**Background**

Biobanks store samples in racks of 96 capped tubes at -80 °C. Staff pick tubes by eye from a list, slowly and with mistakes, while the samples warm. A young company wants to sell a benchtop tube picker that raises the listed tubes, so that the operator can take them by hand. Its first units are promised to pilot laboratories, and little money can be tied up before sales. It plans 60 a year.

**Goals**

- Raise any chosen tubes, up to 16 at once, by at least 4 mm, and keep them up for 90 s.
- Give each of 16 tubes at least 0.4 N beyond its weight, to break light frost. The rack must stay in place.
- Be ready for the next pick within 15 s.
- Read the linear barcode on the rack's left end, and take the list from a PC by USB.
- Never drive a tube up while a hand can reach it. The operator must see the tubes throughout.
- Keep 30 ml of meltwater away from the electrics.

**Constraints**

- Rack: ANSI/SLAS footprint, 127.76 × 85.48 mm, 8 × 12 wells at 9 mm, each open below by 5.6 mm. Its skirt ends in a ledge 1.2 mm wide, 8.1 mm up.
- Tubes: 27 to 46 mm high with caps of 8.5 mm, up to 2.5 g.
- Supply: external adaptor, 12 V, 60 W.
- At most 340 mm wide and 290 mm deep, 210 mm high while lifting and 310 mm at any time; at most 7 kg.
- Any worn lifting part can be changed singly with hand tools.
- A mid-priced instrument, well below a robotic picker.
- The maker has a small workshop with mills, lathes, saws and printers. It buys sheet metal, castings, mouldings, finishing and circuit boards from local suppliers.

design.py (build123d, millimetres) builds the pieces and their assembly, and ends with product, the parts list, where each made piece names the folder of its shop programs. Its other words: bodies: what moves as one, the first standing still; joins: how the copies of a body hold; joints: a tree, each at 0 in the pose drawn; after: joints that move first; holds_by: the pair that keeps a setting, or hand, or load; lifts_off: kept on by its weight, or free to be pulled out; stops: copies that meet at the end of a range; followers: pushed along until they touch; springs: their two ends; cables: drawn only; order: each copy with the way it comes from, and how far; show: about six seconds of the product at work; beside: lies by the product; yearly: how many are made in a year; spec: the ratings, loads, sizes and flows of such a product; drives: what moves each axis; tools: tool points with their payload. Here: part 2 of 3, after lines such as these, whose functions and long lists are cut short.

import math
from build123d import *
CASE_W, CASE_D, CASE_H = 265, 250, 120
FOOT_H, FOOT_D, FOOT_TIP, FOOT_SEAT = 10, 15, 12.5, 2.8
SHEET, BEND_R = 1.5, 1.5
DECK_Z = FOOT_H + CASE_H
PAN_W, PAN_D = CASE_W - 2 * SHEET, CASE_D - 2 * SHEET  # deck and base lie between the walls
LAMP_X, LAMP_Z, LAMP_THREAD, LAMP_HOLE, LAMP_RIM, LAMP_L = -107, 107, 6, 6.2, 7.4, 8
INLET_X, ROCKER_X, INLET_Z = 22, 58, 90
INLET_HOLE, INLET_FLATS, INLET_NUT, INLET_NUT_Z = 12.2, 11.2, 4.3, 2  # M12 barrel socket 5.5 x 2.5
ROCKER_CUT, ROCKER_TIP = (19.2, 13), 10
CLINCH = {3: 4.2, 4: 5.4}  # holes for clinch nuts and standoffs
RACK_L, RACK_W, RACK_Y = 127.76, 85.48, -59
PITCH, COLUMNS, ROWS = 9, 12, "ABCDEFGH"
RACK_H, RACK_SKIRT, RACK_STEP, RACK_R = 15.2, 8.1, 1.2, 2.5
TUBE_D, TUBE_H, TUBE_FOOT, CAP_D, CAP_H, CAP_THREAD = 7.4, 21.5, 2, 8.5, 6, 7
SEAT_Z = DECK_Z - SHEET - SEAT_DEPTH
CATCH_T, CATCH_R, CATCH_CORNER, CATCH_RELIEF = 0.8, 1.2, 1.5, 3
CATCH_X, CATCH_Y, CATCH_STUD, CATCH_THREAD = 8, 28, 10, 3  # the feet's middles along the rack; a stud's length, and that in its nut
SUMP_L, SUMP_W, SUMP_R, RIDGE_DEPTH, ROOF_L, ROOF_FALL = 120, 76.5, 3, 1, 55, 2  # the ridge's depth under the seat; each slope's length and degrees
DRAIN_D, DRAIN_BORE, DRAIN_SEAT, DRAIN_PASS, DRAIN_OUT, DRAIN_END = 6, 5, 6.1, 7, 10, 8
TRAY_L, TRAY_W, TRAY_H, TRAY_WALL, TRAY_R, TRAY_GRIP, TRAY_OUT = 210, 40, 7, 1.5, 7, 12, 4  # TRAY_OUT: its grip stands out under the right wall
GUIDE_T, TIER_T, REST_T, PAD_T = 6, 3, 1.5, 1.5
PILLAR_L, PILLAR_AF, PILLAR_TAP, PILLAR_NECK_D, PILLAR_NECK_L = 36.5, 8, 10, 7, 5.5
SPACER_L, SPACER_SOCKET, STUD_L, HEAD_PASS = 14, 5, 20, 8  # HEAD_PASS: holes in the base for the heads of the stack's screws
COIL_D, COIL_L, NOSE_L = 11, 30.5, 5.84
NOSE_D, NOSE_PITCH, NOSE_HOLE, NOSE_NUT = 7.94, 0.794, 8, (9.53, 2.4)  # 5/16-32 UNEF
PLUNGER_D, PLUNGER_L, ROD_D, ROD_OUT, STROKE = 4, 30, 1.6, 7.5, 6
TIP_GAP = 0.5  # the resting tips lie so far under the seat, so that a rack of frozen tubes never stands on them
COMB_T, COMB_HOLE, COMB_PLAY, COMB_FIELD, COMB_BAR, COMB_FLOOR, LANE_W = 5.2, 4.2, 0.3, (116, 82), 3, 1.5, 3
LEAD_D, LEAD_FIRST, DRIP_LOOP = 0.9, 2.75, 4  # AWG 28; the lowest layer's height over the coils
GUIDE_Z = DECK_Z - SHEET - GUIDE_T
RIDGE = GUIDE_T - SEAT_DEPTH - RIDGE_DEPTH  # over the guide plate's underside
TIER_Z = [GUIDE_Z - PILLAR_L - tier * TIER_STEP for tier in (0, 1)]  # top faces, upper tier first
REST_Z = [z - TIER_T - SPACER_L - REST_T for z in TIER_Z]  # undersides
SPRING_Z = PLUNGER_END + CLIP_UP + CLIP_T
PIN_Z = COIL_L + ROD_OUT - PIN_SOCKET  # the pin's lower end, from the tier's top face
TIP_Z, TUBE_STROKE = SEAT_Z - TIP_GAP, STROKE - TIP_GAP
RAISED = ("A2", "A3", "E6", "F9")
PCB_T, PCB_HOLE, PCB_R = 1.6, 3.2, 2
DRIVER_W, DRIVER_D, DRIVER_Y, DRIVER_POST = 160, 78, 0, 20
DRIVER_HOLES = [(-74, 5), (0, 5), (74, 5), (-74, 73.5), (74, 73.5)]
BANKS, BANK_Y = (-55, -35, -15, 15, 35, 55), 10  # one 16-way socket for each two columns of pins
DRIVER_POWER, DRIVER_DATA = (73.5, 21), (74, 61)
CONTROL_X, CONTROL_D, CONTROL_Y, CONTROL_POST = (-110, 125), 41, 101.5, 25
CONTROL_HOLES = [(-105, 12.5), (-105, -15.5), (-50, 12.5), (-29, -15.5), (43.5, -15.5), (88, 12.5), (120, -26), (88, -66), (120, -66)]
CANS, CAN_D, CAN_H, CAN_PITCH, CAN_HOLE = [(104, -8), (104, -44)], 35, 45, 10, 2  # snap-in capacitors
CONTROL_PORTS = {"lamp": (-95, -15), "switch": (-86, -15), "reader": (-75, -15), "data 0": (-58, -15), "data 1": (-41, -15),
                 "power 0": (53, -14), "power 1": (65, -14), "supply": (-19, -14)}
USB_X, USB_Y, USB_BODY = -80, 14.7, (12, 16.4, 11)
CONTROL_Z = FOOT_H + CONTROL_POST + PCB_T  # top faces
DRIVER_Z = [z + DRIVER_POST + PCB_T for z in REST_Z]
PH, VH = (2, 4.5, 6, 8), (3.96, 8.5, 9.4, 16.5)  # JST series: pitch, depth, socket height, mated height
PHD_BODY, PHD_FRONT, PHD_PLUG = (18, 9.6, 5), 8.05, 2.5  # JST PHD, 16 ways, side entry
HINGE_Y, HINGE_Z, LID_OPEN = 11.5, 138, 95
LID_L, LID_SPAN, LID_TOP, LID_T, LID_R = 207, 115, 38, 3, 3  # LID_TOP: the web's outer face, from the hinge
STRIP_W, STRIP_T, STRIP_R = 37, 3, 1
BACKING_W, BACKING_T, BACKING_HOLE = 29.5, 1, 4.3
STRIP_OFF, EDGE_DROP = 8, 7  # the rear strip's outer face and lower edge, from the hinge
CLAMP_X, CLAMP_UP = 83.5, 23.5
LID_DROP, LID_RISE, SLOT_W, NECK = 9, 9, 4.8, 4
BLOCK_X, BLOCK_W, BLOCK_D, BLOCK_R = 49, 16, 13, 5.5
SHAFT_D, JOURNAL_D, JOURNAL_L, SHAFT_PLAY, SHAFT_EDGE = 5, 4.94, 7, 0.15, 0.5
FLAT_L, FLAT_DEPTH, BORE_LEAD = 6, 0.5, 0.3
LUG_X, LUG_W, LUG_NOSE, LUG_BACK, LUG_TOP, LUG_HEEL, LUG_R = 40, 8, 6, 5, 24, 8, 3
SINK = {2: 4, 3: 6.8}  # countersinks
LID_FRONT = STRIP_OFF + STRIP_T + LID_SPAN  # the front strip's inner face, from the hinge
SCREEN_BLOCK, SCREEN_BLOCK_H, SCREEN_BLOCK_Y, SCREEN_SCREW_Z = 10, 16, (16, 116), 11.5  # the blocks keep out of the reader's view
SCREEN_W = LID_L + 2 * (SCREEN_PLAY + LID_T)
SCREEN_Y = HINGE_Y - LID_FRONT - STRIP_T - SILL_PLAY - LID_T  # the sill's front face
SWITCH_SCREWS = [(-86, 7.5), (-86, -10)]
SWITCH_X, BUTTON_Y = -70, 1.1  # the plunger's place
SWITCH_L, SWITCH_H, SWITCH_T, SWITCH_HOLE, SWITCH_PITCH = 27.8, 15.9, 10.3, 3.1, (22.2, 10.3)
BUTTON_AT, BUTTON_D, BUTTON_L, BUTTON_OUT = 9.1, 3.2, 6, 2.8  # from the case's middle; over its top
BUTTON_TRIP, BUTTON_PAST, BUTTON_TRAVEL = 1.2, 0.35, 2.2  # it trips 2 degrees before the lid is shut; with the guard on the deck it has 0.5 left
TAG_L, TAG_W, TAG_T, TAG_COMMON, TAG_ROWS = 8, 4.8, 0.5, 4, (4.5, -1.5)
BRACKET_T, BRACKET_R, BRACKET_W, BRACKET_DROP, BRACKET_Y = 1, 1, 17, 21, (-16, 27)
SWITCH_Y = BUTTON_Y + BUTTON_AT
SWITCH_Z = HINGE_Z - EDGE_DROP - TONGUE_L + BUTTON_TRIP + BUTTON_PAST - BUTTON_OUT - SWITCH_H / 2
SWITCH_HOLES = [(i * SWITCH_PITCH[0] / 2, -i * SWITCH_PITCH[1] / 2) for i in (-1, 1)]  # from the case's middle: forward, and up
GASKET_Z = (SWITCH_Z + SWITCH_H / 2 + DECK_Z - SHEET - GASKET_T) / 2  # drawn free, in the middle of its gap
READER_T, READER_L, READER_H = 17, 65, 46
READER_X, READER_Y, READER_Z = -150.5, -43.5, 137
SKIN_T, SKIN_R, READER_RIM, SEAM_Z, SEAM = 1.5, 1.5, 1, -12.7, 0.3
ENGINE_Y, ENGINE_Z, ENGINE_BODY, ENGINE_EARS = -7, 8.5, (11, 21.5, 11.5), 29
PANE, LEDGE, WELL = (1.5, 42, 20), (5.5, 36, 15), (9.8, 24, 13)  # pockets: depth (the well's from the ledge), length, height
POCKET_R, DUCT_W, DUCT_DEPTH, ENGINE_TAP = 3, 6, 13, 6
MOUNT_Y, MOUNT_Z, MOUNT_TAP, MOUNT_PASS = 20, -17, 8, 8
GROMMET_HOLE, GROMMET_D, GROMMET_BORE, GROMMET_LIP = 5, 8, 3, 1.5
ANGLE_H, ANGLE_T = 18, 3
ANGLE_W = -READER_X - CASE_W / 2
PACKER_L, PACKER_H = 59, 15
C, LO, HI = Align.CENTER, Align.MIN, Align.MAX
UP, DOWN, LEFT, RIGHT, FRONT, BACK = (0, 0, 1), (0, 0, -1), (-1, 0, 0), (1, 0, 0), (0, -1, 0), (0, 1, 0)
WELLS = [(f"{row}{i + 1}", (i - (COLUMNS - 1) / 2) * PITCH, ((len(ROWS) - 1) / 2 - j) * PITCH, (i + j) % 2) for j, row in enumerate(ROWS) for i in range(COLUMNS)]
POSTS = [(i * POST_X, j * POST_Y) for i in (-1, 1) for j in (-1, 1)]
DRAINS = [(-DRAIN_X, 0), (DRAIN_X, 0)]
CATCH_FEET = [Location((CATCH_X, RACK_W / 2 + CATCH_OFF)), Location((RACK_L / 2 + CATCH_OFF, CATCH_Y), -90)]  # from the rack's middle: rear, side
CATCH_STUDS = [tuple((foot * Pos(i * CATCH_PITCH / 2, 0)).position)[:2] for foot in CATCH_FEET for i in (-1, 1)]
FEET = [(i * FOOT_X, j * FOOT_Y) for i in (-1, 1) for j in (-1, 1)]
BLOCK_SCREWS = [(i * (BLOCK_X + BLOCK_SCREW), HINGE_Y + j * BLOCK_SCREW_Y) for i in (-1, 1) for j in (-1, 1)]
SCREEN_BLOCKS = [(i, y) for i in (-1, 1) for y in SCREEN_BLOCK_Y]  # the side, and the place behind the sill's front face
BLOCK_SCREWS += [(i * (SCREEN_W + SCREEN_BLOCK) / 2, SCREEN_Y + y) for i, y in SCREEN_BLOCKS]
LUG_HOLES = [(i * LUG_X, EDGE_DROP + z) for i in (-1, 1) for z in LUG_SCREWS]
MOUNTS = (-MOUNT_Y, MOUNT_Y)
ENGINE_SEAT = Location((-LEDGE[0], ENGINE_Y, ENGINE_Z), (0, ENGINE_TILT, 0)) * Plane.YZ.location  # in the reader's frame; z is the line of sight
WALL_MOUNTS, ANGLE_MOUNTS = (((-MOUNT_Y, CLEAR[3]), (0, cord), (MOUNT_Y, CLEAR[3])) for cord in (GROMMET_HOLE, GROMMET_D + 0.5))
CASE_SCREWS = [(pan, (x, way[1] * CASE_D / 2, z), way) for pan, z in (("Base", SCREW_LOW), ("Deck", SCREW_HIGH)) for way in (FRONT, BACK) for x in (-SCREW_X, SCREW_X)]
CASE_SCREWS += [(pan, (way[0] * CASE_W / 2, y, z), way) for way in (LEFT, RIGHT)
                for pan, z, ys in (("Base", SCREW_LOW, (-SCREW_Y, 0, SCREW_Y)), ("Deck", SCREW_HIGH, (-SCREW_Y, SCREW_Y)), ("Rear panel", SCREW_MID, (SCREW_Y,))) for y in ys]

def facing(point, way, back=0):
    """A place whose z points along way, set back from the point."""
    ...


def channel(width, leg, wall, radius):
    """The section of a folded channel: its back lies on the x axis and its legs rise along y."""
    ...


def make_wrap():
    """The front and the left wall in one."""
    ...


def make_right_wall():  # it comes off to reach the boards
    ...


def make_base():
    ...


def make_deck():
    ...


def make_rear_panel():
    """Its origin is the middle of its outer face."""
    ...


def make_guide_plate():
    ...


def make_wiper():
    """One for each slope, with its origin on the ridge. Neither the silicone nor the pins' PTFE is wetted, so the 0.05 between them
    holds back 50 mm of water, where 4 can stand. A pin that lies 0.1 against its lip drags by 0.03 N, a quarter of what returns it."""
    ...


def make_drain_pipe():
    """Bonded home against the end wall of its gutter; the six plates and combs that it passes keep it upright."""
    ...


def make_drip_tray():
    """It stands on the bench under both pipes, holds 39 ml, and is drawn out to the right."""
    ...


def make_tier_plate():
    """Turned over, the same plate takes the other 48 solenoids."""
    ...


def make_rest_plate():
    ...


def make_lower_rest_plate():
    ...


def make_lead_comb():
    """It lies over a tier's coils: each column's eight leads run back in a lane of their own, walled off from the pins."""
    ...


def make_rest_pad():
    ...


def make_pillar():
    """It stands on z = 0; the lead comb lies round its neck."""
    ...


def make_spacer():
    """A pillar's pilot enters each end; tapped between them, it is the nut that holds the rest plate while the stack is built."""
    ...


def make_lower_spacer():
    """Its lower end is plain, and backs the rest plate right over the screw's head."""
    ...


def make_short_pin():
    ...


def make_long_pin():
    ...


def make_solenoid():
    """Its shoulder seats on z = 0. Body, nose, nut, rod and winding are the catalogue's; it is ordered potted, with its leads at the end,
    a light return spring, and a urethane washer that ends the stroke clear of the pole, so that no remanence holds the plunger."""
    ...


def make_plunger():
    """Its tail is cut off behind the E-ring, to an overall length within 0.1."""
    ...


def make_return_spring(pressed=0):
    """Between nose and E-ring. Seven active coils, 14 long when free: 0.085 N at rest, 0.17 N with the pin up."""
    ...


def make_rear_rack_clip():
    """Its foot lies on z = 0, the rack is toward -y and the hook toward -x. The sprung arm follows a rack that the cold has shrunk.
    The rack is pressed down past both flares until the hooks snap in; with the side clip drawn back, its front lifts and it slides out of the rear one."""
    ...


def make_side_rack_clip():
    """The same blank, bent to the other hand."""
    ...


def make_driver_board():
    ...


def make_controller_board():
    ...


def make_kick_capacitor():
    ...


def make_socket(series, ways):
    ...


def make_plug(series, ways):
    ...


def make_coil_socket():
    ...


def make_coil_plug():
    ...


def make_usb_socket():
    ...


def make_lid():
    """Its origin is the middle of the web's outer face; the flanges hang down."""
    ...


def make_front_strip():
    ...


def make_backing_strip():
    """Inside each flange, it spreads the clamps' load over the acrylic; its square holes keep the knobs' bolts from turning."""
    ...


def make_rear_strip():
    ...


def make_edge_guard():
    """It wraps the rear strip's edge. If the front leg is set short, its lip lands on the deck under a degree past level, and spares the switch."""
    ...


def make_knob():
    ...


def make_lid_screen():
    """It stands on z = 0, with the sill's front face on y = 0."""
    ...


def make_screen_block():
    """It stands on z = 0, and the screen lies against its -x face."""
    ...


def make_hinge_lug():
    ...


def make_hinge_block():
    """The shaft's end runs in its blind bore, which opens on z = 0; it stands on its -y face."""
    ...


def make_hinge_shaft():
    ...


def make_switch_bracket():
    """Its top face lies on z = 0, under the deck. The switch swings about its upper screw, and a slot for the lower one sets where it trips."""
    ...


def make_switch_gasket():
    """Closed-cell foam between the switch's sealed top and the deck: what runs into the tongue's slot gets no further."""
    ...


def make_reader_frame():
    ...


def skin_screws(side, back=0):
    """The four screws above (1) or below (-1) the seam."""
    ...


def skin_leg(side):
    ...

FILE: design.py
def reader_skin(side):
    with BuildPart() as skin:
        back = Plane(origin=(0, 0, side * READER_H / 2), x_dir=BACK, z_dir=(-side, 0, 0))
        extrude(back * channel(READER_L, skin_leg(side), SKIN_T, SKIN_R), READER_T - READER_RIM, dir=LEFT)
        with Locations(*skin_screws(side)):
            CounterSinkHole(1.1, SINK[2] / 2, 2 * SKIN_T, 90)
    return skin.part


def make_reader_hood():
    return reader_skin(1)


def make_reader_tray():
    return reader_skin(-1)


def make_reader_window():
    thick, long, high = PANE
    with BuildPart() as pane:
        with BuildSketch():
            RectangleRounded(long - 0.3, high - 0.3, POCKET_R)
        extrude(amount=thick)
    return pane.part


def mount_holes(x=0):
    """Where two screws and the cable enter bracket and spacer, and their diameters."""
    down = ANGLE_H - READER_H / 2 - MOUNT_Z
    return [(facing((x, down, z), LEFT), d) for z, d in ANGLE_MOUNTS]


def make_reader_bracket():
    """An angle along z, with its corner on the axis: one leg reaches to the case along x, the other hangs down along y."""
    with BuildPart() as angle:
        with BuildSketch():
            Rectangle(ANGLE_W, ANGLE_T, align=(LO, LO))
            Rectangle(ANGLE_T, ANGLE_H, align=(LO, LO))
        extrude(amount=READER_L / 2, both=True)
        for place, d in mount_holes():
            with Locations(place):
                Hole(d / 2, ANGLE_T)
    return angle.part


def make_reader_spacer():
    """It fills the bracket, and hides the cable."""
    with BuildPart() as spacer:
        with Locations((ANGLE_T, ANGLE_T)):
            Box(ANGLE_W - ANGLE_T, PACKER_H, PACKER_L, align=(LO, LO, C))
        for place, d in mount_holes():
            with Locations(place):
                Hole(d / 2, ANGLE_W)
    return spacer.part


def make_scan_engine():
    """Its ears seat on z = 0, and it looks along +z."""
    deep, long, high = ENGINE_BODY
    with BuildPart() as engine:
        with Locations((0, 0, 1.5)):
            Box(long, high, deep, align=(C, C, HI))
        with BuildSketch():
            SlotCenterToCenter(ENGINE_EARS, 5)
            with GridLocations(ENGINE_EARS, 0, 2, 1):
                Circle(1.1, mode=Mode.SUBTRACT)
        extrude(amount=1.5)
        Cylinder(3, 3, align=(C, C, LO))  # lens
    return engine.part


# ---- The user's rack and tubes

def make_rack():
    with BuildPart() as rack:
        for inset, high in ((0, RACK_SKIRT), (RACK_STEP, RACK_H)):
            with BuildSketch() as outline:
                Rectangle(RACK_L - 2 * inset, RACK_W - 2 * inset)
                chamfer(outline.vertices().sort_by_distance((-RACK_L, RACK_W, 0))[0], 5)  # marks A1
                fillet(outline.vertices(), RACK_R - inset)
            extrude(amount=high)
        with Locations((0, 0, RACK_H)), GridLocations(PITCH, PITCH, COLUMNS, len(ROWS)):
            CounterBoreHole(TUBE_D / 2 - 0.9, TUBE_D / 2 + 0.15, RACK_H - TUBE_FOOT, RACK_H)
        with Locations(*[(i * (RACK_L / 2 - 6), y, RACK_H) for i in (-1, 1) for y in (-PITCH / 3, 2 * PITCH)]):  # slots for the catches of the rack's cover
            Box(3.5, 12, 6, align=(C, C, HI), mode=Mode.SUBTRACT)
    return rack.part


def make_tube():
    r = TUBE_D / 2
    with BuildPart() as tube:
        with BuildSketch(Plane.XZ):
            Polygon((0, 0), (r - 1.1, 0), (r - 1.1, TUBE_FOOT), (r, TUBE_FOOT), (r, TUBE_H - 1), (CAP_D / 2, TUBE_H - 1), (CAP_D / 2, TUBE_H),
                    (r - 0.7, TUBE_H), (r - 0.7, TUBE_FOOT + 1), (0, TUBE_FOOT + 1), align=None)
        revolve(axis=Axis.Z)
    return tube.part


def make_cap():
    with BuildPart() as cap:
        Cylinder(CAP_D / 2, CAP_H, align=(C, C, LO))
        Cylinder(TUBE_D / 2 - 0.7, CAP_THREAD, align=(C, C, HI))
        with Locations((0, 0, CAP_H)):
            Hole(2.6, 3.5)  # socket for the decapper
    return cap.part


# ---- Bought parts

def hexagon(across_flats):
    with BuildSketch() as outline:
        RegularPolygon(across_flats / 2, 6, major_radius=False)
    return outline.sketch


def make_cap_screw(d, length):
    head, key = {2: (3.8, 1.5), 3: (5.5, 2.5), 4: (7, 3)}[d]
    with BuildPart() as screw:
        Cylinder(head / 2, d, align=(C, C, LO))
        chamfer(screw.edges().sort_by(Axis.Z)[-1], d / 10)
        Cylinder(d / 2, length, align=(C, C, HI))
        extrude(Pos(0, 0, d) * hexagon(key), 0.55 * d, dir=DOWN, mode=Mode.SUBTRACT)
    return screw.part


def make_round_head_screw(head, high, length):
    with BuildPart() as screw:
        Cylinder(head / 2, high, align=(C, C, LO))
        fillet(screw.edges().sort_by(Axis.Z)[-1], 1.3)
        Cylinder(1.5, length, align=(C, C, HI))
        extrude(Pos(0, 0, high) * hexagon(2), 1, dir=DOWN, mode=Mode.SUBTRACT)
    return screw.part


def make_sunk_screw(d, length, head):
    with BuildPart() as screw:
        Cone(d / 2, head / 2, (head - d) / 2, align=(C, C, HI))
        Cylinder(d / 2, length, align=(C, C, HI))
        extrude(hexagon(0.65 * d), 0.4 * d, dir=DOWN, mode=Mode.SUBTRACT)
    return screw.part


def make_coach_bolt():
    with BuildPart() as bolt:
        Cylinder(5, 2.4, align=(C, C, LO))
        fillet(bolt.edges().sort_by(Axis.Z)[-1], 2)
        Box(NECK, NECK, 2.6, align=(C, C, HI))
        Cylinder(2, 12, align=(C, C, HI))
    return bolt.part


def make_stud(d, length):
    with BuildPart() as stud:
        Cylinder(d / 2, length, align=(C, C, HI))
    return stud.part


def make_sleeve(bore, outside, length):
    with BuildPart() as sleeve:
        Cylinder(outside / 2, length, align=(C, C, LO))
        Hole(bore / 2)
    return sleeve.part


def make_nut(d, across_flats, high):
    with BuildPart() as nut:
        extrude(hexagon(across_flats), high, dir=UP)
        Hole(d / 2)
    return nut.part


def make_dome_nut():
    """DIN 1587 M3."""
    with BuildPart() as nut:
        extrude(hexagon(5.5), 2.4, dir=UP)
        Cylinder(2.6, 3.4, align=(C, C, LO))
        with Locations((0, 0, 3.4)):
            Sphere(2.6, arc_size1=0, align=(C, C, LO))
        with Locations(facing((0, 0, 0), DOWN)):
            Hole(1.5, 3.6)
    return nut.part


def make_clinch_nut(d):
    outside, high = {3: (6.3, 1.5), 4: (7.9, 2)}[d]
    with BuildPart() as nut:
        Cylinder(outside / 2, high, align=(C, C, LO))
        Cylinder(CLINCH[d] / 2, 0.9, align=(C, C, HI))
        Hole(d / 2)
    return nut.part


def make_foot():
    with BuildPart() as foot:
        Cone(FOOT_TIP / 2, FOOT_D / 2, FOOT_H, align=(C, C, HI))
        fillet(foot.edges().sort_by(Axis.Z)[0], 1)
        with Locations(facing((0, 0, -FOOT_H), DOWN)):
            CounterBoreHole(1.65, 3.4, FOOT_H - FOOT_SEAT, FOOT_H)
    return foot.part


def make_grommet():
    with BuildPart() as grommet:
        with Locations((0, 0, GROMMET_LIP / 2), (0, 0, -SHEET - GROMMET_LIP / 2)):
            Cylinder(GROMMET_D / 2, GROMMET_LIP)
        fillet(grommet.edges().filter_by(GeomType.CIRCLE), 0.6)
        Cylinder(GROMMET_HOLE / 2, SHEET, align=(C, C, HI))
        Hole(GROMMET_BORE / 2)
    return grommet.part


def make_lamp_bezel():
    with BuildPart() as bezel:
        Cylinder(LAMP_RIM / 2, 1.2, align=(C, C, LO))
        chamfer(bezel.edges().sort_by(Axis.Z)[-1], 0.5)
        Cylinder(LAMP_THREAD / 2, LAMP_L, align=(C, C, HI))
        Hole(1.5)
    return bezel.part


def make_lamp_lens():
    with BuildPart() as lens:
        with Locations((0, 0, -LAMP_L)):
            Cylinder(1.5, LAMP_L + 2, align=(C, C, LO))
        fillet(lens.edges().sort_by(Axis.Z)[-1], 1.2)
    return lens.part


def make_switch_case():
    """Its origin is the middle of one broad side."""
    with BuildPart() as case:
        Box(SWITCH_L, SWITCH_H, SWITCH_T, align=(C, C, LO))
        fillet(case.edges().filter_by(Axis.Z), 0.5)
        with Locations(*SWITCH_HOLES):
            Hole(SWITCH_HOLE / 2)
        with Locations(facing((BUTTON_AT, SWITCH_H / 2, SWITCH_T / 2), BACK)):
            Hole(BUTTON_D / 2 + 0.1, BUTTON_L)
    return case.part


def make_switch_plunger():
    with BuildPart() as plunger:
        with Locations(facing((BUTTON_AT, SWITCH_H / 2 + BUTTON_OUT, SWITCH_T / 2), BACK)):
            Cylinder(BUTTON_D / 2, BUTTON_L, align=(C, C, HI))
        fillet(plunger.edges().group_by(Axis.Y)[-1], 1)
    return plunger.part


def make_switch_tags():
    with BuildPart() as tags:
        with Locations((TAG_COMMON, -SWITCH_H / 2, SWITCH_T / 2)):
            Box(TAG_T, TAG_L, TAG_W, align=(C, HI, C))
        with Locations(*[(-SWITCH_L / 2, y, SWITCH_T / 2) for y in TAG_ROWS]):  # normally closed, normally open
            Box(TAG_L, TAG_T, TAG_W, align=(HI, C, C))
    return tags.part


def make_inlet_body():
    with BuildPart() as body:
        Cylinder(6, 14, align=(C, C, HI))
        Box(12, 11, 28, mode=Mode.INTERSECT)
        Cylinder(6.9, 2, align=(C, C, LO))
        chamfer(body.edges().sort_by(Axis.Z)[-1], 0.5)
        with Locations((0, 0, 2)):
            Hole(3.15, 10)
    return body.part


def make_inlet_contacts():
    with BuildPart() as contacts:
        with Locations((0, 0, -8)):
            Cylinder(2.45 / 2, 9, align=(C, C, LO))
        fillet(contacts.edges().sort_by(Axis.Z)[-1], 0.7)
        with Locations((0, 0, -14)), GridLocations(0, 4, 1, 3):  # tags: sleeve, centre pin, switch
            Box(2.2, 0.4, 4.5, align=(C, C, HI))
            with Locations(facing((0, 0, -2.9), BACK)):
                Cylinder(0.6, 2, mode=Mode.SUBTRACT)
    return contacts.part


def make_inlet_nut():
    with BuildPart() as nut:
        with BuildSketch(Plane.XY.offset(-INLET_NUT_Z)):
            RegularPolygon(7, 6, major_radius=False, rotation=30)
            Circle(6.02, mode=Mode.SUBTRACT)
        extrude(amount=-INLET_NUT)
    return nut.part


def make_rocker_housing():
    long, wide = ROCKER_CUT
    with BuildPart() as housing:
        Box(21, 15, 2, align=(C, C, LO))
        fillet(housing.edges().filter_by(Axis.Z), 1)
        Box(long - 0.3, wide - 0.3, 12.5, align=(C, C, HI))
        with BuildSketch(Plane.XZ):  # snap wedges
            Polygon((long / 2 - 0.2, -0.8), (long / 2 - 0.2, -8), (long / 2 + 0.55, -2.9), align=None)
            mirror(about=Plane.YZ)
        extrude(amount=2.9, both=True)
        with Locations((0, 0, -4.6)):
            Box(long - 2.3, wide - 1.7, 10, align=(C, C, LO), mode=Mode.SUBTRACT)
        with Locations(facing((0, 0, 1), BACK)):
            Cylinder(0.65, wide - 0.8, mode=Mode.SUBTRACT)
        with Locations((0, 0, -12.5), (7, 0, -12.5)):
            Box(0.8, 4.8, 7.5, align=(C, C, HI))
    return housing.part


def make_rocker():
    """Tipped to off; its pivot lies on z = 1."""
    r, slope = 8.3, math.tan(math.radians(ROCKER_TIP))
    with BuildPart() as level:
        with BuildSketch(Plane.XZ):
            Circle(r)
            Polygon((0, 1.3), (-r, 1.3 + r * slope), (-r, -2), (r, -2), (r, 1.3 + r * slope), align=None, mode=Mode.INTERSECT)
        extrude(amount=5.5, both=True)
        with Locations(facing((0, 0, 0), BACK)):
            Cylinder(0.6, ROCKER_CUT[1] - 0.9)
    with BuildPart() as rocker:
        with Locations(Location((0, 0, 1), (0, -ROCKER_TIP, 0))):
            add(level.part)
    return rocker.part


# ---- Places

HINGE = Location((0, HINGE_Y, HINGE_Z), (-LID_OPEN, 0, 0))
REAR_STRIP = HINGE * Location((0, -STRIP_OFF, -EDGE_DROP), (90, 0, 0))
FRONT_STRIP = HINGE * Location((0, -LID_FRONT, -EDGE_DROP), (90, 0, 0))
LUGS = [HINGE * Plane.YZ.offset(x).location for x in (-LUG_X, LUG_X)]
READER = Pos(READER_X, READER_Y, READER_Z)
ANGLE = READER * Location((0, 0, ANGLE_H - READER_H / 2), (-90, 0, 0))
ENGINE = READER * ENGINE_SEAT
SWITCH = Plane((SWITCH_X + SWITCH_T / 2, SWITCH_Y, SWITCH_Z), x_dir=FRONT, z_dir=LEFT).location
LAMP = Location((LAMP_X, -CASE_D / 2, LAMP_Z), (90, 0, 0))
INLET, ROCKER = (Plane((x, CASE_D / 2, INLET_Z), x_dir=LEFT, z_dir=BACK).location for x in (INLET_X, ROCKER_X))
CONTROL = {port: Pos(x, CONTROL_Y + y, CONTROL_Z) for port, (x, y) in CONTROL_PORTS.items()}
DRIVER = [Pos(0, DRIVER_Y, z) for z in DRIVER_Z]
COIL_PORTS = [board * Pos(x, BANK_Y) for board in DRIVER for x in BANKS]
# Upright connectors by kind: series, ways, and their places on the two driver boards and the controller
PORTS = {"Power": (VH, 2, [*(board * Location(DRIVER_POWER, 90) for board in DRIVER), CONTROL["power 0"], CONTROL["power 1"], CONTROL["supply"]]),
         "Data": (PH, 6, [*(board * Location(DRIVER_DATA, 90) for board in DRIVER), CONTROL["data 0"], CONTROL["data 1"]]),
         "Signal": (PH, 2, [CONTROL["lamp"], CONTROL["switch"]]),
         "Reader": (PH, 4, [CONTROL["reader"]])}
BOARD_POSTS = [(x, DRIVER_Y + y, z) for z in REST_Z for x, y in DRIVER_HOLES]
CONTROL_POSTS = [(x, CONTROL_Y + y, FOOT_H) for x, y in CONTROL_HOLES]


def lift(well, stroke=STROKE):
    return stroke if well in RAISED else 0


def on_post(z, way=UP):
    return [facing((x, RACK_Y + y, z), way) for x, y in POSTS]


def copies(places, shape):
    return [place * shape for place in places]


if __name__ == "__main__":
    m3_screw = make_cap_screw(3, 8)  # one length for boards, deck and blocks; on the boards an angled key reaches it with a wall off
    assembly = Compound(children=[
        Pos(0, 0, FOOT_H) * make_base(),  # Base-1
        Pos(0, 0, FOOT_H) * make_wrap(),  # Wrap-1
        Plane((PAN_W / 2, 0, FOOT_H), x_dir=BACK, z_dir=RIGHT).location * make_right_wall(),  # Right wall-1
        Pos(0, 0, DECK_Z) * make_deck(),  # Deck-1
        Pos(0, CASE_D / 2, FOOT_H + CASE_H / 2) * make_rear_panel(),  # Rear panel-1
        *copies([facing(at, way) for _, at, way in CASE_SCREWS], make_cap_screw(4, 6)),  # Case screw
        *copies([facing(at, way, 2 * SHEET) * Rot(180, 0, 0) for _, at, way in CASE_SCREWS], make_clinch_nut(4)),  # Case nut
        *copies([Pos(x, y, FOOT_H) for x, y in FEET], make_foot()),  # Foot
        *copies([facing((x, y, FOOT_H - FOOT_SEAT), DOWN) for x, y in FEET], make_round_head_screw(5.6, 2.4, 6)),  # Foot screw
        *copies([Pos(x, y, FOOT_H + SHEET) for x, y in FEET], make_clinch_nut(3)),  # Foot nut
        LAMP * make_lamp_bezel(),  # Lamp bezel-1
        LAMP * make_lamp_lens(),  # Lamp-1
        LAMP * Pos(0, 0, -SHEET - 2) * make_nut(LAMP_THREAD, 8, 2),  # Lamp nut-1
        INLET * make_inlet_body(),  # Power inlet-1
        INLET * make_inlet_contacts(),  # Inlet contacts-1
        INLET * Pos(0, 0, INLET_NUT_Z - SHEET) * make_inlet_nut(),  # Inlet nut-1
        ROCKER * make_rocker_housing(),  # Power switch-1
        ROCKER * Location((0, 0, 1), (0, 2 * ROCKER_TIP, 0)) * Pos(0, 0, -1) * make_rocker(),  # Rocker-1

        Pos(0, RACK_Y, GUIDE_Z) * make_guide_plate(),  # Guide plate-1
        *copies([Pos(0, RACK_Y, GUIDE_Z + RIDGE) * Rot(0, 0, turn) * Rot(0, ROOF_FALL, 0) for turn in (0, 180)], make_wiper()),  # Wiper
        *copies([Location((0, RACK_Y, z - TIER_T / 2), (0, 180 * tier, 0)) for tier, z in enumerate(TIER_Z)], make_tier_plate()),  # Tier plate
        Pos(0, RACK_Y, REST_Z[0]) * make_rest_plate(),  # Rest plate-1
        Pos(0, RACK_Y, REST_Z[1]) * make_lower_rest_plate(),  # Lower rest plate-1
        *copies([Location((0, RACK_Y, z + REST_T + PAD_T / 2), (0, 180 * tier, 0)) for tier, z in enumerate(REST_Z)], make_rest_pad()),  # Rest pad
        *copies([place for z in TIER_Z for place in on_post(z)], make_pillar()),  # Pillar
        *copies(on_post(REST_Z[0] + REST_T), make_spacer()),  # Spacer
        *copies(on_post(REST_Z[1] + REST_T), make_lower_spacer()),  # Lower spacer
        *copies([Pos(0, RACK_Y, z + PILLAR_L - PILLAR_NECK_L) for z in TIER_Z], make_lead_comb()),  # Lead comb
        *copies([Pos(x, RACK_Y + y, DRAIN_END) for x, y in DRAINS], make_drain_pipe()),  # Drain pipe
        Pos((CASE_W - TRAY_L) / 2 + TRAY_OUT, RACK_Y) * make_drip_tray(),  # Drip tray-1
        *copies(on_post(DECK_Z), m3_screw),  # Deck screw
        Pos(0, RACK_Y, DECK_Z) * CATCH_FEET[0] * make_rear_rack_clip(),  # Rear rack clip-1
        Pos(0, RACK_Y, DECK_Z) * CATCH_FEET[1] * make_side_rack_clip(),  # Side rack clip-1
        *copies([Pos(x, RACK_Y + y, DECK_Z + CATCH_T + CATCH_THREAD) for x, y in CATCH_STUDS], make_stud(3, CATCH_STUD)),  # Clip stud
        *copies([Pos(x, RACK_Y + y, DECK_Z + CATCH_T) for x, y in CATCH_STUDS], make_dome_nut()),  # Clip nut
        *copies(on_post((TIER_Z[0] + REST_Z[0] + STUD_L) / 2), make_stud(3, STUD_L)),  # Stack stud
        *copies(on_post(REST_Z[1], DOWN), make_round_head_screw(5.7, 1.65, 20)),  # Stack screw
        *copies([Pos(x, RACK_Y + y, TIER_Z[tier]) for _, x, y, tier in WELLS], make_solenoid()),  # Solenoid
        *copies([Pos(x, RACK_Y + y, TIER_Z[tier] - TIER_T - NOSE_NUT[1]) for _, x, y, tier in WELLS], make_nut(NOSE_D, *NOSE_NUT)),  # Solenoid nut

        *copies([Pos(x, RACK_Y + y, TIER_Z[tier] + SPRING_Z) for well, x, y, tier in WELLS if well not in RAISED], make_return_spring()),  # Return spring
        *copies([Pos(x, RACK_Y + y, TIER_Z[tier] + SPRING_Z + STROKE) for well, x, y, tier in WELLS if well in RAISED], make_return_spring(STROKE)),  # Pressed spring
        *copies([Pos(x, RACK_Y + y, TIER_Z[tier] + lift(well)) for well, x, y, tier in WELLS], make_plunger()),  # Plunger
        *copies([Pos(x, RACK_Y + y, TIER_Z[0] + PIN_Z + lift(well)) for well, x, y, tier in WELLS if tier == 0], make_short_pin()),  # Short pin
        *copies([Pos(x, RACK_Y + y, TIER_Z[1] + PIN_Z + lift(well)) for well, x, y, tier in WELLS if tier == 1], make_long_pin()),  # Long pin

        *copies([board * Pos(0, 0, -PCB_T) for board in DRIVER], make_driver_board()),  # Driver board
        Pos(0, CONTROL_Y, CONTROL_Z - PCB_T) * make_controller_board(),  # Controller board-1
        *copies([Pos(at) for at in BOARD_POSTS], make_sleeve(3, CLINCH[3], DRIVER_POST)),  # Driver standoff
        *copies([Pos(at) for at in CONTROL_POSTS], make_sleeve(3, CLINCH[3], CONTROL_POST)),  # Controller standoff
        *copies([Pos(x, y, z + DRIVER_POST + PCB_T) for x, y, z in BOARD_POSTS], m3_screw),  # Board screw
        *copies([Pos(x, y, CONTROL_Z) for x, y, _ in CONTROL_POSTS], m3_screw),  # Board screw
        *copies(COIL_PORTS, make_coil_socket()),  # Coil socket
        *copies(COIL_PORTS, make_coil_plug()),  # Coil plug
        *copies(PORTS["Power"][2], make_socket(*PORTS["Power"][:2])),  # Power socket
        *copies(PORTS["Power"][2], make_plug(*PORTS["Power"][:2])),  # Power plug
        *copies(PORTS["Data"][2], make_socket(*PORTS["Data"][:2])),  # Data socket
        *copies(PORTS["Data"][2], make_plug(*PORTS["Data"][:2])),  # Data plug
        *copies(PORTS["Signal"][2], make_socket(*PORTS["Signal"][:2])),  # Signal socket
        *copies(PORTS["Signal"][2], make_plug(*PORTS["Signal"][:2])),  # Signal plug
        *copies(PORTS["Reader"][2], make_socket(*PORTS["Reader"][:2])),  # Reader socket
        *copies(PORTS["Reader"][2], make_plug(*PORTS["Reader"][:2])),  # Reader plug
        Pos(USB_X, CONTROL_Y + USB_Y, CONTROL_Z) * make_usb_socket(),  # USB socket-1
        *copies([Pos(x, CONTROL_Y + y, CONTROL_Z) for x, y in CANS], make_kick_capacitor()),  # Kick capacitor

        *copies([Plane((i * BLOCK_X, HINGE_Y, HINGE_Z), x_dir=(0, -i, 0), z_dir=(-i, 0, 0)).location for i in (-1, 1)], make_hinge_block()),  # Hinge block
        *copies([facing((x, y, DECK_Z - SHEET), DOWN) for x, y in BLOCK_SCREWS], m3_screw),  # Block screw
        HINGE * Plane.YZ.location * make_hinge_shaft(),  # Hinge shaft-1
        *copies(LUGS, make_hinge_lug()),  # Hinge lug
        *copies([lug * facing((0, FLAT_DEPTH - SHAFT_D / 2 - 4, 0), FRONT) for lug in LUGS], make_stud(3, 4)),  # Set screw
        REAR_STRIP * make_rear_strip(),  # Rear strip-1
        REAR_STRIP * make_edge_guard(),  # Edge guard-1
        *copies([REAR_STRIP * Pos(x, y, STRIP_T - 0.04) for x, y in LUG_HOLES], make_sunk_screw(3, 10, 6.72)),  # Lug screw
        HINGE * Pos(0, LID_SPAN / 2 - LID_FRONT, LID_TOP) * make_lid(),  # Lid-1
        *copies([REAR_STRIP * facing((x, CLAMP_UP, 0), DOWN) for x in (-CLAMP_X, CLAMP_X)], make_cap_screw(4, 12)),  # Clamp screw
        *copies([REAR_STRIP * Pos(0, 0, STRIP_T + LID_T), FRONT_STRIP * Pos(0, 0, -LID_T - BACKING_T)], make_backing_strip()),  # Backing strip
        *copies([REAR_STRIP * Pos(x, CLAMP_UP, STRIP_T + LID_T + BACKING_T) for x in (-CLAMP_X, CLAMP_X)], make_nut(4, 7, 3.2)),  # Clamp nut
        FRONT_STRIP * make_front_strip(),  # Front strip-1
        *copies([FRONT_STRIP * Location((x, CLAMP_UP, -LID_T - BACKING_T), (180, 0, 0)) for x in (-CLAMP_X, CLAMP_X)], make_coach_bolt()),  # Knob bolt
        *copies([FRONT_STRIP * Pos(x, CLAMP_UP, STRIP_T) for x in (-CLAMP_X, CLAMP_X)], make_knob()),  # Knob
        Pos(0, SCREEN_Y, DECK_Z) * make_lid_screen(),  # Lid screen-1
        *copies([Pos(i * SCREEN_W / 2, SCREEN_Y + y, DECK_Z) * Rot(0, 0, 90 - 90 * i) for i, y in SCREEN_BLOCKS], make_screen_block()),  # Screen block
        *copies([facing((i * (SCREEN_W / 2 - LID_T), SCREEN_Y + y, DECK_Z + SCREEN_SCREW_Z), (-i, 0, 0)) for i, y in SCREEN_BLOCKS], make_round_head_screw(5.7, 1.65, 8)),  # Screen screw

        Pos(0, 0, DECK_Z - SHEET) * make_switch_bracket(),  # Switch bracket-1
        *copies([Pos(x, y, DECK_Z) for x, y in SWITCH_SCREWS], make_round_head_screw(5.7, 1.65, 5)),  # Bracket screw
        *copies([facing((x, y, DECK_Z - SHEET - BRACKET_T), DOWN) for x, y in SWITCH_SCREWS], make_clinch_nut(3)),  # Bracket nut
        SWITCH * make_switch_case(),  # Lid switch-1
        SWITCH * make_switch_plunger(),  # Switch plunger-1
        SWITCH * make_switch_tags(),  # Switch tags-1
        *copies([SWITCH * facing((x, y, 0), DOWN) for x, y in SWITCH_HOLES], make_cap_screw(3, 16)),  # Switch screw
        *copies([SWITCH * Pos(x, y, SWITCH_T + BRACKET_T) for x, y in SWITCH_HOLES], make_nut(3, 5.5, 2.4)),  # Switch nut
        Pos(SWITCH_X, 0, GASKET_Z) * make_switch_gasket(),  # Switch gasket-1

        READER * make_reader_frame(),  # Reader frame-1
        READER * make_reader_hood(),  # Reader hood-1
        READER * make_reader_tray(),  # Reader tray-1
        *copies([READER * place for side in (1, -1) for place in skin_screws(side, 0.1)], make_sunk_screw(2, 6, 3.8)),  # Hood screw
        ENGINE * make_scan_engine(),  # Scan engine-1
        *copies([ENGINE * Pos(i * ENGINE_EARS / 2, 0, 1.5) for i in (-1, 1)], make_cap_screw(2, 6)),  # Engine screw
        READER * Pos(-PANE[0], ENGINE_Y, ENGINE_Z) * Plane.YZ.location * make_reader_window(),  # Reader window-1
        ANGLE * make_reader_bracket(),  # Reader bracket-1
        ANGLE * make_reader_spacer(),  # Reader spacer-1
        *copies([READER * facing((ANGLE_W + SHEET, y, MOUNT_Z), RIGHT) for y in MOUNTS], make_cap_screw(3, 25)),  # Reader screw
        READER * facing((ANGLE_W + SHEET, 0, MOUNT_Z), RIGHT) * make_grommet(),  # Grommet-1

        Pos(0, RACK_Y, SEAT_Z) * make_rack(),  # Rack-1
        *copies([Pos(x, RACK_Y + y, SEAT_Z + lift(well, TUBE_STROKE)) for well, x, y, _ in WELLS], make_tube()),  # Tube
        *copies([Pos(x, RACK_Y + y, SEAT_Z + TUBE_H + lift(well, TUBE_STROKE)) for well, x, y, _ in WELLS], make_cap()),  # Tube cap
    ])


# ---- Wiring

def spot(place, x=0, y=0, z=0):
    return list((place * Pos(x, y, z)).position)


def heading(place, way):
    return list(Vector(spot(place, *way)) - place.position)


def wire(d, colour, corners, bend=4):
    """A wire along straight runs, with each corner rounded to so many diameters."""
    points = [Vector(p) for p in corners]
    ways = [(b - a).normalized() for a, b in zip(points, points[1:])]
    through = [(points[0], ways[0])]
    for corner, before, after in zip(points[1:], ways, ways[1:]):
        lead = bend * d * math.tan(math.radians(before.get_angle(after) / 2))
        if (corner - before * lead - through[-1][0]).dot(before) > 0.3:
            through.append((corner - before * lead, before))
        through.append((corner + after * lead, after))
    through.append((points[-1], ways[-1]))
    return {"d": d, "finish": f"{colour} plastic", "through": [["frame", [round(v, 2) for v in at], [round(v, 3) for v in way]] for at, way in through]}


def coil_leads():
    """Each coil's two leads rise into their lane of the comb, run back in four layers, and hang in a drip loop before their plug."""
    leads = []
    for n, (_, x, y, tier) in enumerate(WELLS):
        row, column = divmod(n, COLUMNS)
        layer, top = row // 2, TIER_Z[tier] + COIL_L
        level, fall_y = top + LEAD_FIRST + layer * LEAD_D, RACK_Y + COMB_FIELD[1] / 2 + LEAD_FIRST + layer * LEAD_D
        plug_x, plug_y = BANKS[column // 2] + (4 * (column % 2) + layer - 3.5) * PH[0], DRIVER_Y + BANK_Y - PHD_FRONT - PHD_PLUG
        for colour, side, plug_z in (("red", -0.5, DRIVER_Z[tier] + 1.5), ("blue", 0.5, DRIVER_Z[tier] + 3.5)):
            lane = x + PITCH / 2 + side
            leads.append(wire(LEAD_D, colour, [(lane, RACK_Y + y, top), (lane, RACK_Y + y, level), (lane, fall_y, level), (plug_x, fall_y, plug_z - DRIP_LOOP),
                                               (plug_x, plug_y - 3, plug_z), (plug_x, plug_y, plug_z)], 3))
    return leads


def plug_top(kind, copy, pin=0):
    """Where a wire leaves an upright plug; pin counts pitches from its middle."""
    series, _, places = PORTS[kind]
    return spot(places[copy], pin * series[0], 0, series[3])


def over(point, z):
    return (point[0], point[1], z)


def harness():
    wires = []
    for tier, (power_z, data_z) in enumerate(((118, 115), (63, 60))):
        for colour, pin in (("red", -0.5), ("black", 0.5)):
            a, b = plug_top("Power", 2 + tier, pin), plug_top("Power", tier, pin)
            wires.append(wire(1.7, colour, [a, over(a, power_z - 2 * pin), over(b, power_z - 2 * pin), b]))
        a, b = plug_top("Data", 2 + tier), plug_top("Data", tier)
        wires.append(wire(3, "grey", [a, over(a, data_z - 2), over(b, data_z - 2), b]))
    centre, sleeve, feed, switched = spot(INLET, 0, 0, -18.5), spot(INLET, 0, -4, -18.5), spot(ROCKER, 7, 0, -20), spot(ROCKER, 0, 0, -20)
    plus, minus = plug_top("Power", 4, -0.5), plug_top("Power", 4, 0.5)
    wires.append(wire(1.7, "red", [centre, (centre[0], 96, centre[2]), (feed[0], 96, feed[2]), feed]))
    wires.append(wire(1.7, "red", [switched, (switched[0], 96, switched[2]), (switched[0], 96, 74), over(plus, 74), plus]))
    wires.append(wire(1.7, "black", [sleeve, (sleeve[0], 98, sleeve[2]), (sleeve[0], 98, 70), over(minus, 70), minus]))
    a, b = spot(SWITCH, TAG_COMMON, -SWITCH_H / 2 - TAG_L, SWITCH_T / 2), plug_top("Signal", 1, -0.5)
    wires.append(wire(1, "white", [a, over(a, 96), over(b, 96), b]))
    a, b = spot(SWITCH, -SWITCH_L / 2 - TAG_L, TAG_ROWS[1], SWITCH_T / 2), plug_top("Signal", 1, 0.5)  # normally open
    wires.append(wire(1, "black", [a, (a[0], 40, a[2]), over(b, a[2]), b]))
    for colour, pin in (("red", -0.5), ("black", 0.5)):
        a, b = spot(LAMP, 2 * pin, 0, -LAMP_L), plug_top("Signal", 0, pin)
        wires.append(wire(1, colour, [a, (a[0], -105, a[2]), (a[0], -70, 60), (a[0], b[1], 60 + 2 * pin), over(b, 60 + 2 * pin), b]))
    a, b = spot(ENGINE, -ENGINE_Y, -ENGINE_BODY[2] / 2, -5), plug_top("Reader", 0)
    level = READER_Z + MOUNT_Z
    wires.append(wire(2.5, "black", [a, over(a, level), (-105, a[1], level), (-105, b[1], 66), over(b, 66), b]))
    return wires


# ---- Product

def names(piece, count, first=1):
    return [f"{piece}-{n}" for n in range(first, first + count)]


def put(what, way=None, travel=20, **more):
    return {"put": [what] if isinstance(what, str) else what, **({"from": list(way), "travel": travel} if way else {}), **more}


def fasteners(piece, owners, ways=(FRONT, BACK, LEFT, RIGHT)):
    """Steps for the case's screws, which come from outside, or its nuts, which come from inside."""
    sign = -1 if piece == "Case nut" else 1
    steps = [put([f"{piece}-{n}" for n, (owner, _, w) in enumerate(CASE_SCREWS, 1) if owner in owners and w == way], [sign * v for v in way], 12) for way in ways]
    return [step for step in steps if step["put"]]


def thread(male, d, pitch, start, end):
    return {"male": male, "d": d, "pitch": pitch, "from": list(start), "to": list(end)}


def made(folder, material, finish, **more):
    return {"folder": folder, "material": material, "finish": finish, **more}


def bought(name, material, finish, grams, **more):
    return {"bought": name, "material": material, "finish": finish, "grams": grams, **more}


def pins(wells):
    return {f"{joint} {well}": (stroke if well in wells else 0) - lift(well, stroke) for joint, stroke in (("pin", STROKE), ("tube", TIP_GAP)) for well, *_ in WELLS}


POWDER, ANODISED, DARK = "#242527 paint", "black anodised", "blackened steel"
SOLENOID = "tubular push solenoid 11 x 30.5, 12 V 4 W, 36 ohm, 5/16-32 nose, stroke 6, with return spring and pole washer"
MICROSWITCH = "sealed snap-action microswitch V3, IP67, plunger, gold contacts 0.1 A, tabs 4.8"
PILOT = "panel indicator lamp 6 mm, LED, blue, 20 mA"
BARREL = "DC barrel socket, panel 5.5 x 2.5, M12, 24 V 5 A"
MAIN_SWITCH = "rectangular rocker switch 21 x 15, cut-out 19.2 x 13, 1-pole, 10 A"
SAMPLE = "sample tube 0.5 ml with screw cap"
CONNECTORS = {"Coil": ("JST PHD 16-way", 12), "Power": ("JST VH 2-way, 10 A", 5), "Data": ("JST PH 6-way", 4), "Signal": ("JST PH 2-way", 2), "Reader": ("JST PH 4-way", 1)}
TIER_WELLS = [[n for n, well in enumerate(WELLS, 1) if well[3] == tier] for tier in (0, 1)]
PIN_OF = {n: f"{kind} pin-{k}" for kind, wells in zip(("Short", "Long"), TIER_WELLS) for k, n in enumerate(wells, 1)}
SPRING_OF = {well: f"{kind} spring-{k}" for kind, up in (("Return", False), ("Pressed", True)) for k, well in enumerate([w for w, *_ in WELLS if (w in RAISED) == up], 1)}
DRIVER_SOCKETS = [[*names("Coil socket", 6, 1 + 6 * tier), f"Power socket-{tier + 1}", f"Data socket-{tier + 1}"] for tier in (0, 1)]
CONTROL_SOCKETS = [*names("Power socket", 3, 3), *names("Data socket", 2, 3), *names("Signal socket", 2), "Reader socket-1", "USB socket-1"]
REST_PLATES = ["Rest plate-1", "Lower rest plate-1"]
RACK_CLIPS = ["Rear rack clip-1", "Side rack clip-1"]
LID_UP, LID_OUT, LID_IN, LID_DOWN = (heading(HINGE, way) for way in (UP, FRONT, BACK, DOWN))
SIGHT, PLUG_PATH = heading(ENGINE, UP), [[0, -6, 0], [0, 0, 8], [0, 30, 0]]
PICK_LIST = (*RAISED, "B7", "B11", "C1", "C5", "D3", "D10", "E12", "F2", "G4", "G8", "H1", "H10")

product = {
    "name": "Benchtop 96-pin tube picker",
    "yearly": 60,
    "pieces": {
        "Base": made("base", "aluminium 5052-H32", POWDER),
        "Wrap": made("wrap", "steel DC01", POWDER),
        "Right wall": made("right_wall", "aluminium 5052-H32", POWDER),
        "Deck": made("deck", "steel DC01", POWDER),
        "Rear panel": made("rear_panel", "steel DC01", POWDER),
        "Guide plate": made("guide_plate", "aluminium 6061-T6", ANODISED),
        "Rear rack clip": made("rear_rack_clip", "stainless steel 420", DARK, flexible=True),
        "Side rack clip": made("side_rack_clip", "stainless steel 420", DARK, flexible=True),
        "Wiper": made("wiper", "silicone", "black rubber"),
        "Tier plate": made("tier_plate", "aluminium 6061-T6", "aluminium"),
        "Rest plate": made("rest_plate", "aluminium 5052-H32", "aluminium"),
        "Lower rest plate": made("lower_rest_plate", "aluminium 5052-H32", "aluminium"),
        "Rest pad": made("rest_pad", "rubber EPDM", "black rubber"),
        "Pillar": made("pillar", "brass C360", "brass"),
        "Spacer": made("spacer", "brass C360", "brass"),
        "Lower spacer": made("lower_spacer", "brass C360", "brass"),
        "Lead comb": made("lead_comb", "PA12", "white plastic"),
        "Drain pipe": made("drain_pipe", "stainless steel 304", "stainless steel"),
        "Drip tray": made("drip_tray", "acetal (POM)", "black plastic"),
        "Short pin": made("short_pin", "aluminium 6061-T6", "grey ptfe"),
        "Long pin": made("long_pin", "aluminium 6061-T6", "grey ptfe"),
        "Driver board": made("driver_board", "FR4", "green plastic"),
        "Controller board": made("controller_board", "FR4", "green plastic"),
        "Hinge block": made("hinge_block", "acetal (POM)", "#2e2f32 plastic"),
        "Hinge shaft": made("hinge_shaft", "stainless steel 303", "stainless steel"),
        "Hinge lug": made("hinge_lug", "aluminium 6061-T6", ANODISED),
        "Rear strip": made("rear_strip", "aluminium 5052-H32", POWDER),
        "Front strip": made("front_strip", "aluminium 5052-H32", POWDER),
        "Backing strip": made("backing_strip", "steel DC01", POWDER),
        "Edge guard": made("edge_guard", "stainless steel 304", "stainless steel"),
        "Lid": made("lid", "acrylic", "clear"),
        "Knob": made("knob", "aluminium 6061-T6", ANODISED),
        "Lid screen": made("lid_screen", "acrylic", "clear"),
        "Screen block": made("screen_block", "aluminium 6061-T6", ANODISED),
        "Switch bracket": made("switch_bracket", "steel DC01", "zinc steel"),
        "Switch gasket": made("switch_gasket", "foam", "black foam"),
        "Reader frame": made("reader_frame", "aluminium 6061-T6", POWDER),
        "Reader hood": made("reader_hood", "aluminium 5052-H32", POWDER),
        "Reader tray": made("reader_tray", "aluminium 5052-H32", POWDER),
        "Reader window": made("reader_window", "acrylic", "clear"),
        "Reader bracket": made("reader_bracket", "aluminium 6063-T6", POWDER),
        "Reader spacer": made("reader_spacer", "acetal (POM)", "black plastic"),
        "Solenoid": bought(SOLENOID, "steel and copper", "zinc steel", 14, threads=[thread(True, NOSE_D, NOSE_PITCH, (0, 0, 0), (0, 0, -NOSE_L))]),
        "Plunger": bought(SOLENOID, "nickel-plated steel", "steel", 3),
        **{f"{kind} spring": bought(SOLENOID, "stainless spring steel 301", "stainless steel", 0.03, flexible=True) for kind in ("Return", "Pressed")},
        "Solenoid nut": bought("panel nut 5/16-32 UNEF, 9.53 across flats", "steel", "zinc steel", 0.6, threads=[thread(False, NOSE_D, NOSE_PITCH, (0, 0, 0), (0, 0, NOSE_NUT[1]))]),
        "Scan engine": bought("linear barcode scan engine, CCD, serial, 5 V 0.4 W", "plastic", "black plastic", 6),
        "Lid switch": bought(MICROSWITCH, "pbt", "black plastic", 6),
        "Switch plunger": bought(MICROSWITCH, "pbt", "black plastic", 0.1),
        "Switch tags": bought(MICROSWITCH, "brass", "brass", 0.5),
        "Kick capacitor": bought("snap-in electrolytic capacitor 22000 uF 35 V, 35 x 45", "aluminium", "black plastic", 60),
        "Lamp bezel": bought(PILOT, "brass", "#15161a paint", 1.5, threads=[thread(True, LAMP_THREAD, 0.5, (0, 0, 0), (0, 0, -LAMP_L))]),
        "Lamp": bought(PILOT, "plastic", "#6fa8ff plastic", 0.2),
        "Lamp nut": bought("panel nut M6 x 0.5", "brass", "nickel", 0.4, threads=[thread(False, LAMP_THREAD, 0.5, (0, 0, 0), (0, 0, 2))]),
        "Power inlet": bought(BARREL, "pa6", "black plastic", 2, threads=[thread(True, 12, 1, (0, 0, 0), (0, 0, -14))]),
        "Inlet contacts": bought(BARREL, "brass", "nickel", 0.5),
        "Inlet nut": bought(BARREL, "brass", "nickel", 2.1, threads=[thread(False, 12, 1, (0, 0, -INLET_NUT_Z), (0, 0, -INLET_NUT_Z - INLET_NUT))]),
        "Power switch": bought(MAIN_SWITCH, "pa66", "black plastic", 3),
        "Rocker": bought(MAIN_SWITCH, "pa66", "black plastic", 1),
        "USB socket": bought("USB type B socket, right angle", "steel", "nickel", 3.5),
        **{f"{kind} {half}": bought(f"connector {name}, socket and keyed plug", "pa66", "white plastic", 0.8) for kind, (name, _) in CONNECTORS.items() for half in ("socket", "plug")},
        "Foot": bought("rubber foot 15 x 10, screw hole M3, 5 kg, with moulded-in washer", "rubber", "black rubber", 1.9),
        "Grommet": bought("rubber grommet for a 5 mm hole, 5 x 3, 1.5 mm panel", "rubber", "black rubber", 0.19, flexible=True),
        "Knob bolt": bought("coach bolt M4x12, square neck", "steel", DARK, 2.5, threads=[thread(True, 4, 0.7, (0, 0, -3), (0, 0, -12))]),
        "Hood screw": bought("countersunk screw ISO 7046 M2 x 6", "steel", DARK, 0.2, threads=[thread(True, 2, 0.4, (0, 0, -1), (0, 0, -6))]),
        **{piece: {"bought": size, "finish": DARK} for piece, size in {
            "Case screw": "ISO4762 M4x6", "Deck screw": "ISO4762 M3x8", "Bracket screw": "ISO7380 M3x5", "Lug screw": "ISO10642 M3x10",
            "Set screw": "ISO4026 M3x4", "Clamp screw": "ISO4762 M4x12", "Clamp nut": "ISO4032 M4",
            "Clip stud": f"ROD M3x{CATCH_STUD}", "Clip nut": "DIN1587 M3", "Screen screw": "ISO7380 M3x8"}.items()},
        **{piece: {"bought": size} for piece, size in {
            "Case nut": "CLINCH M4", "Foot nut": "CLINCH M3", "Bracket nut": "CLINCH M3", "Foot screw": "ISO7045 M3x6", "Board screw": "ISO4762 M3x8",
            "Stack stud": f"ROD M3x{STUD_L}", "Stack screw": "ISO7380 M3x20", "Block screw": "ISO4762 M3x8", "Reader screw": "ISO4762 M3x25",
            "Switch screw": "ISO4762 M3x16", "Switch nut": "ISO4032 M3", "Engine screw": "ISO4762 M2x6",
            "Driver standoff": f"STANDOFF M3x{DRIVER_POST}", "Controller standoff": f"STANDOFF M3x{CONTROL_POST}"}.items()},
        "Rack": bought("tube rack, 96 wells, ANSI/SLAS footprint", "PP", "#121214 plastic", 40, prop=True),
        "Tube": bought(SAMPLE, "PP", "#5b6fb0 plastic", 0.7, prop=True, threads=[thread(False, 6, 1, (0, 0, TUBE_H), (0, 0, TUBE_H - CAP_THREAD))]),
        "Tube cap": bought(SAMPLE, "PP", "#1260dc plastic", 0.3, prop=True, threads=[thread(True, 6, 1, (0, 0, 0), (0, 0, -CAP_THREAD))]),
    },
    "bodies": {
        "frame": ["Base-1"],
        "hinge leaf": ["Rear strip-1", "Edge guard-1", "Hinge shaft-1", *names("Hinge lug", 2), *names("Set screw", 2), *names("Lug screw", 4),
                       *names("Clamp screw", 2), "Backing strip-1", *names("Clamp nut", 2)],
        "lid": ["Lid-1"],
        "front leg": ["Front strip-1", "Backing strip-2", *names("Knob", 2), *names("Knob bolt", 2)],
        "switch plunger": ["Switch plunger-1"],
        "rocker": ["Rocker-1"],
        **{well: [f"Plunger-{n}", PIN_OF[n]] for n, (well, *_) in enumerate(WELLS, 1)},
        # A tube rests in its well until its pin meets it. It flies on to the shut lid, 3 to 4 further, and drops back on the pin; that flight is left out
        **{f"tube {well}": [f"Tube-{n}", f"Tube cap-{n}"] for n, (well, *_) in enumerate(WELLS, 1)},
    },
    # Besides these joins, the solenoids' nuts, the stack's studs and screws, the clips' nuts and the set screws go in with thread locker,
    # the clips' studs with a permanent grade, and each plug is held in its socket by the connector's own catch
    "joins": [
        *([f"Case nut-{n}", f"{owner}-1", "press"] for n, (owner, *_) in enumerate(CASE_SCREWS, 1)),
        *([copy, "Base-1", "press"] for copy in names("Foot nut", 4) + names("Controller standoff", len(CONTROL_HOLES))),
        *([copy, "Switch bracket-1", "press"] for copy in names("Bracket nut", 2)),
        *([copy, REST_PLATES[tier], "press"] for tier in (0, 1) for copy in names("Driver standoff", 5, 1 + 5 * tier)),
        *([f"Rest pad-{n}", plate, "glue"] for n, plate in enumerate(REST_PLATES, 1)),  # self-adhesive sheet
        *([copy, f"Driver board-{tier + 1}", "solder"] for tier in (0, 1) for copy in DRIVER_SOCKETS[tier]),
        *([copy, "Controller board-1", "solder"] for copy in CONTROL_SOCKETS),
        *([copy, "Controller board-1", "solder"] for copy in names("Kick capacitor", 2)),  # and bedded in silicone, on the board and against each other
        *([pin, f"Plunger-{n}", "glue"] for n, pin in PIN_OF.items()),
        *([copy, "Guide plate-1", "glue"] for copy in names("Drain pipe", 2)),  # epoxy
        *([copy, "Guide plate-1", "glue"] for copy in names("Wiper", 2)),  # RTV silicone, all over and in the seam on the ridge
        ["Switch gasket-1", "Lid switch-1", "glue"],  # self-adhesive sheet
        ["Rack-1", "Guide plate-1", "rests"],
        *(["Rack-1", clip, "snap"] for clip in RACK_CLIPS),
        ["Reader window-1", "Reader frame-1", "glue"],
        ["Grommet-1", "Wrap-1", "snap"],  # it is squeezed through its hole and springs open behind it
        ["Power switch-1", "Rear panel-1", "snap"],
    ],
    "joints": [
        {"name": "lid", "type": "hinge", "on": "frame", "moves": "hinge leaf", "at": spot(HINGE), "axis": list(RIGHT), "range": [0, LID_OPEN], "holds_by": "hand"},
        {"name": "lid height", "type": "slide", "on": "hinge leaf", "moves": "lid", "at": spot(REAR_STRIP, 0, CLAMP_UP, STRIP_T), "axis": LID_UP,
         "range": [-LID_DROP, LID_RISE], "holds_by": ["Rear strip-1", "Lid-1"]},
        {"name": "front leg", "type": "slide", "on": "lid", "moves": "front leg", "at": spot(FRONT_STRIP, 0, CLAMP_UP), "axis": LID_DOWN,
         "range": [-LID_DROP, LID_RISE], "holds_by": ["Front strip-1", "Lid-1"]},
        {"name": "lid switch", "type": "slide", "on": "frame", "moves": "switch plunger", "at": [SWITCH_X, BUTTON_Y, SWITCH_Z + SWITCH_H / 2], "axis": list(DOWN),
         "range": [0, BUTTON_TRAVEL]},
        {"name": "power", "type": "hinge", "on": "frame", "moves": "rocker", "at": spot(ROCKER, z=1), "axis": list(UP), "range": [-2 * ROCKER_TIP, 0], "holds_by": ["Power switch-1", "Rocker-1"]},
        *({"name": f"pin {well}", "type": "slide", "on": "frame", "moves": well, "at": [x, RACK_Y + y, TIER_Z[tier]], "axis": list(UP),
           "range": [-lift(well), STROKE - lift(well)], **({"after": {f"tube {well}": -TIP_GAP}} if well in RAISED else {})} for well, x, y, tier in WELLS),
        # The play between a tube and its pin: the rising pin takes it up, and the falling pin leaves the tube on its well's shoulder
        *({"name": f"tube {well}", "type": "slide", "on": well, "moves": f"tube {well}", "at": [x, RACK_Y + y, TIP_Z + lift(well)], "axis": list(DOWN),
           "range": [-lift(well, TIP_GAP), TIP_GAP - lift(well, TIP_GAP)], "lifts_off": True,
           **({} if well in RAISED else {"after": {f"pin {well}": STROKE}})} for well, x, y, _ in WELLS),
    ],
    "stops": [
        {"joint": "lid", "at": 0, "between": ["Hinge lug-1", "Deck-1"]},
        {"joint": "lid", "at": LID_OPEN, "between": ["Front strip-1", "Deck-1"]},
        *({"joint": joint, "at": at, "between": [bolt, "Lid-1"]} for joint, bolt in (("lid height", "Clamp screw-1"), ("front leg", "Knob bolt-1")) for at in (-LID_DROP, LID_RISE)),
    ],
    "followers": [{"joint": "lid switch", "between": ["Switch plunger-1", "Rear strip-1"], "toward": -1}],
    "springs": [{"copy": SPRING_OF[well], "from": [well, [x, RACK_Y + y, TIER_Z[tier] + SPRING_Z + lift(well)]], "to": ["frame", [x, RACK_Y + y, TIER_Z[tier] - NOSE_L]]}
                for well, x, y, tier in WELLS],
    # The kick starts with 28 V (22 W) on a coil: 0.88 N across the full gap when 20 K warm, and more as the gap closes. With sixteen coils
    # the rail takes 0.1 s to fall to 12 V. Spring, wiper, plunger, long pin and the heaviest tube take 0.18 N; over the whole stroke
    # that leaves 0.7 N for frost and friction with one coil, and 0.55 N each with sixteen and the bank 20% low.
    # A free stroke takes 8 to 10 ms, and ends at 2 to 3 m/s. The kick lasts 100 ms, so the tube has come back from the lid before it ends.
    # Then the coil is held at 7.6 V (1.6 W): 0.9 N warm on its washer, 0.68 N over spring and weights, and a pin pushed down by up to 2.5 rises again.
    # The hold alone can't start a pin from rest. Ratings are less the spring: held, and at the start of the kick.
    "drives": [{"joint": f"pin {well}", "by": [f"Solenoid-{n}", f"Plunger-{n}"], "rated": 0.7, "peak": 0.8, "speed": 2000} for n, (well, *_) in enumerate(WELLS, 1)],
    "tools": [{"on": PIN_OF[n], "at": [x, RACK_Y + y, TIP_Z + lift(well)], "payload_kg": 0.0025} for n, (well, x, y, _) in enumerate(WELLS, 1)],
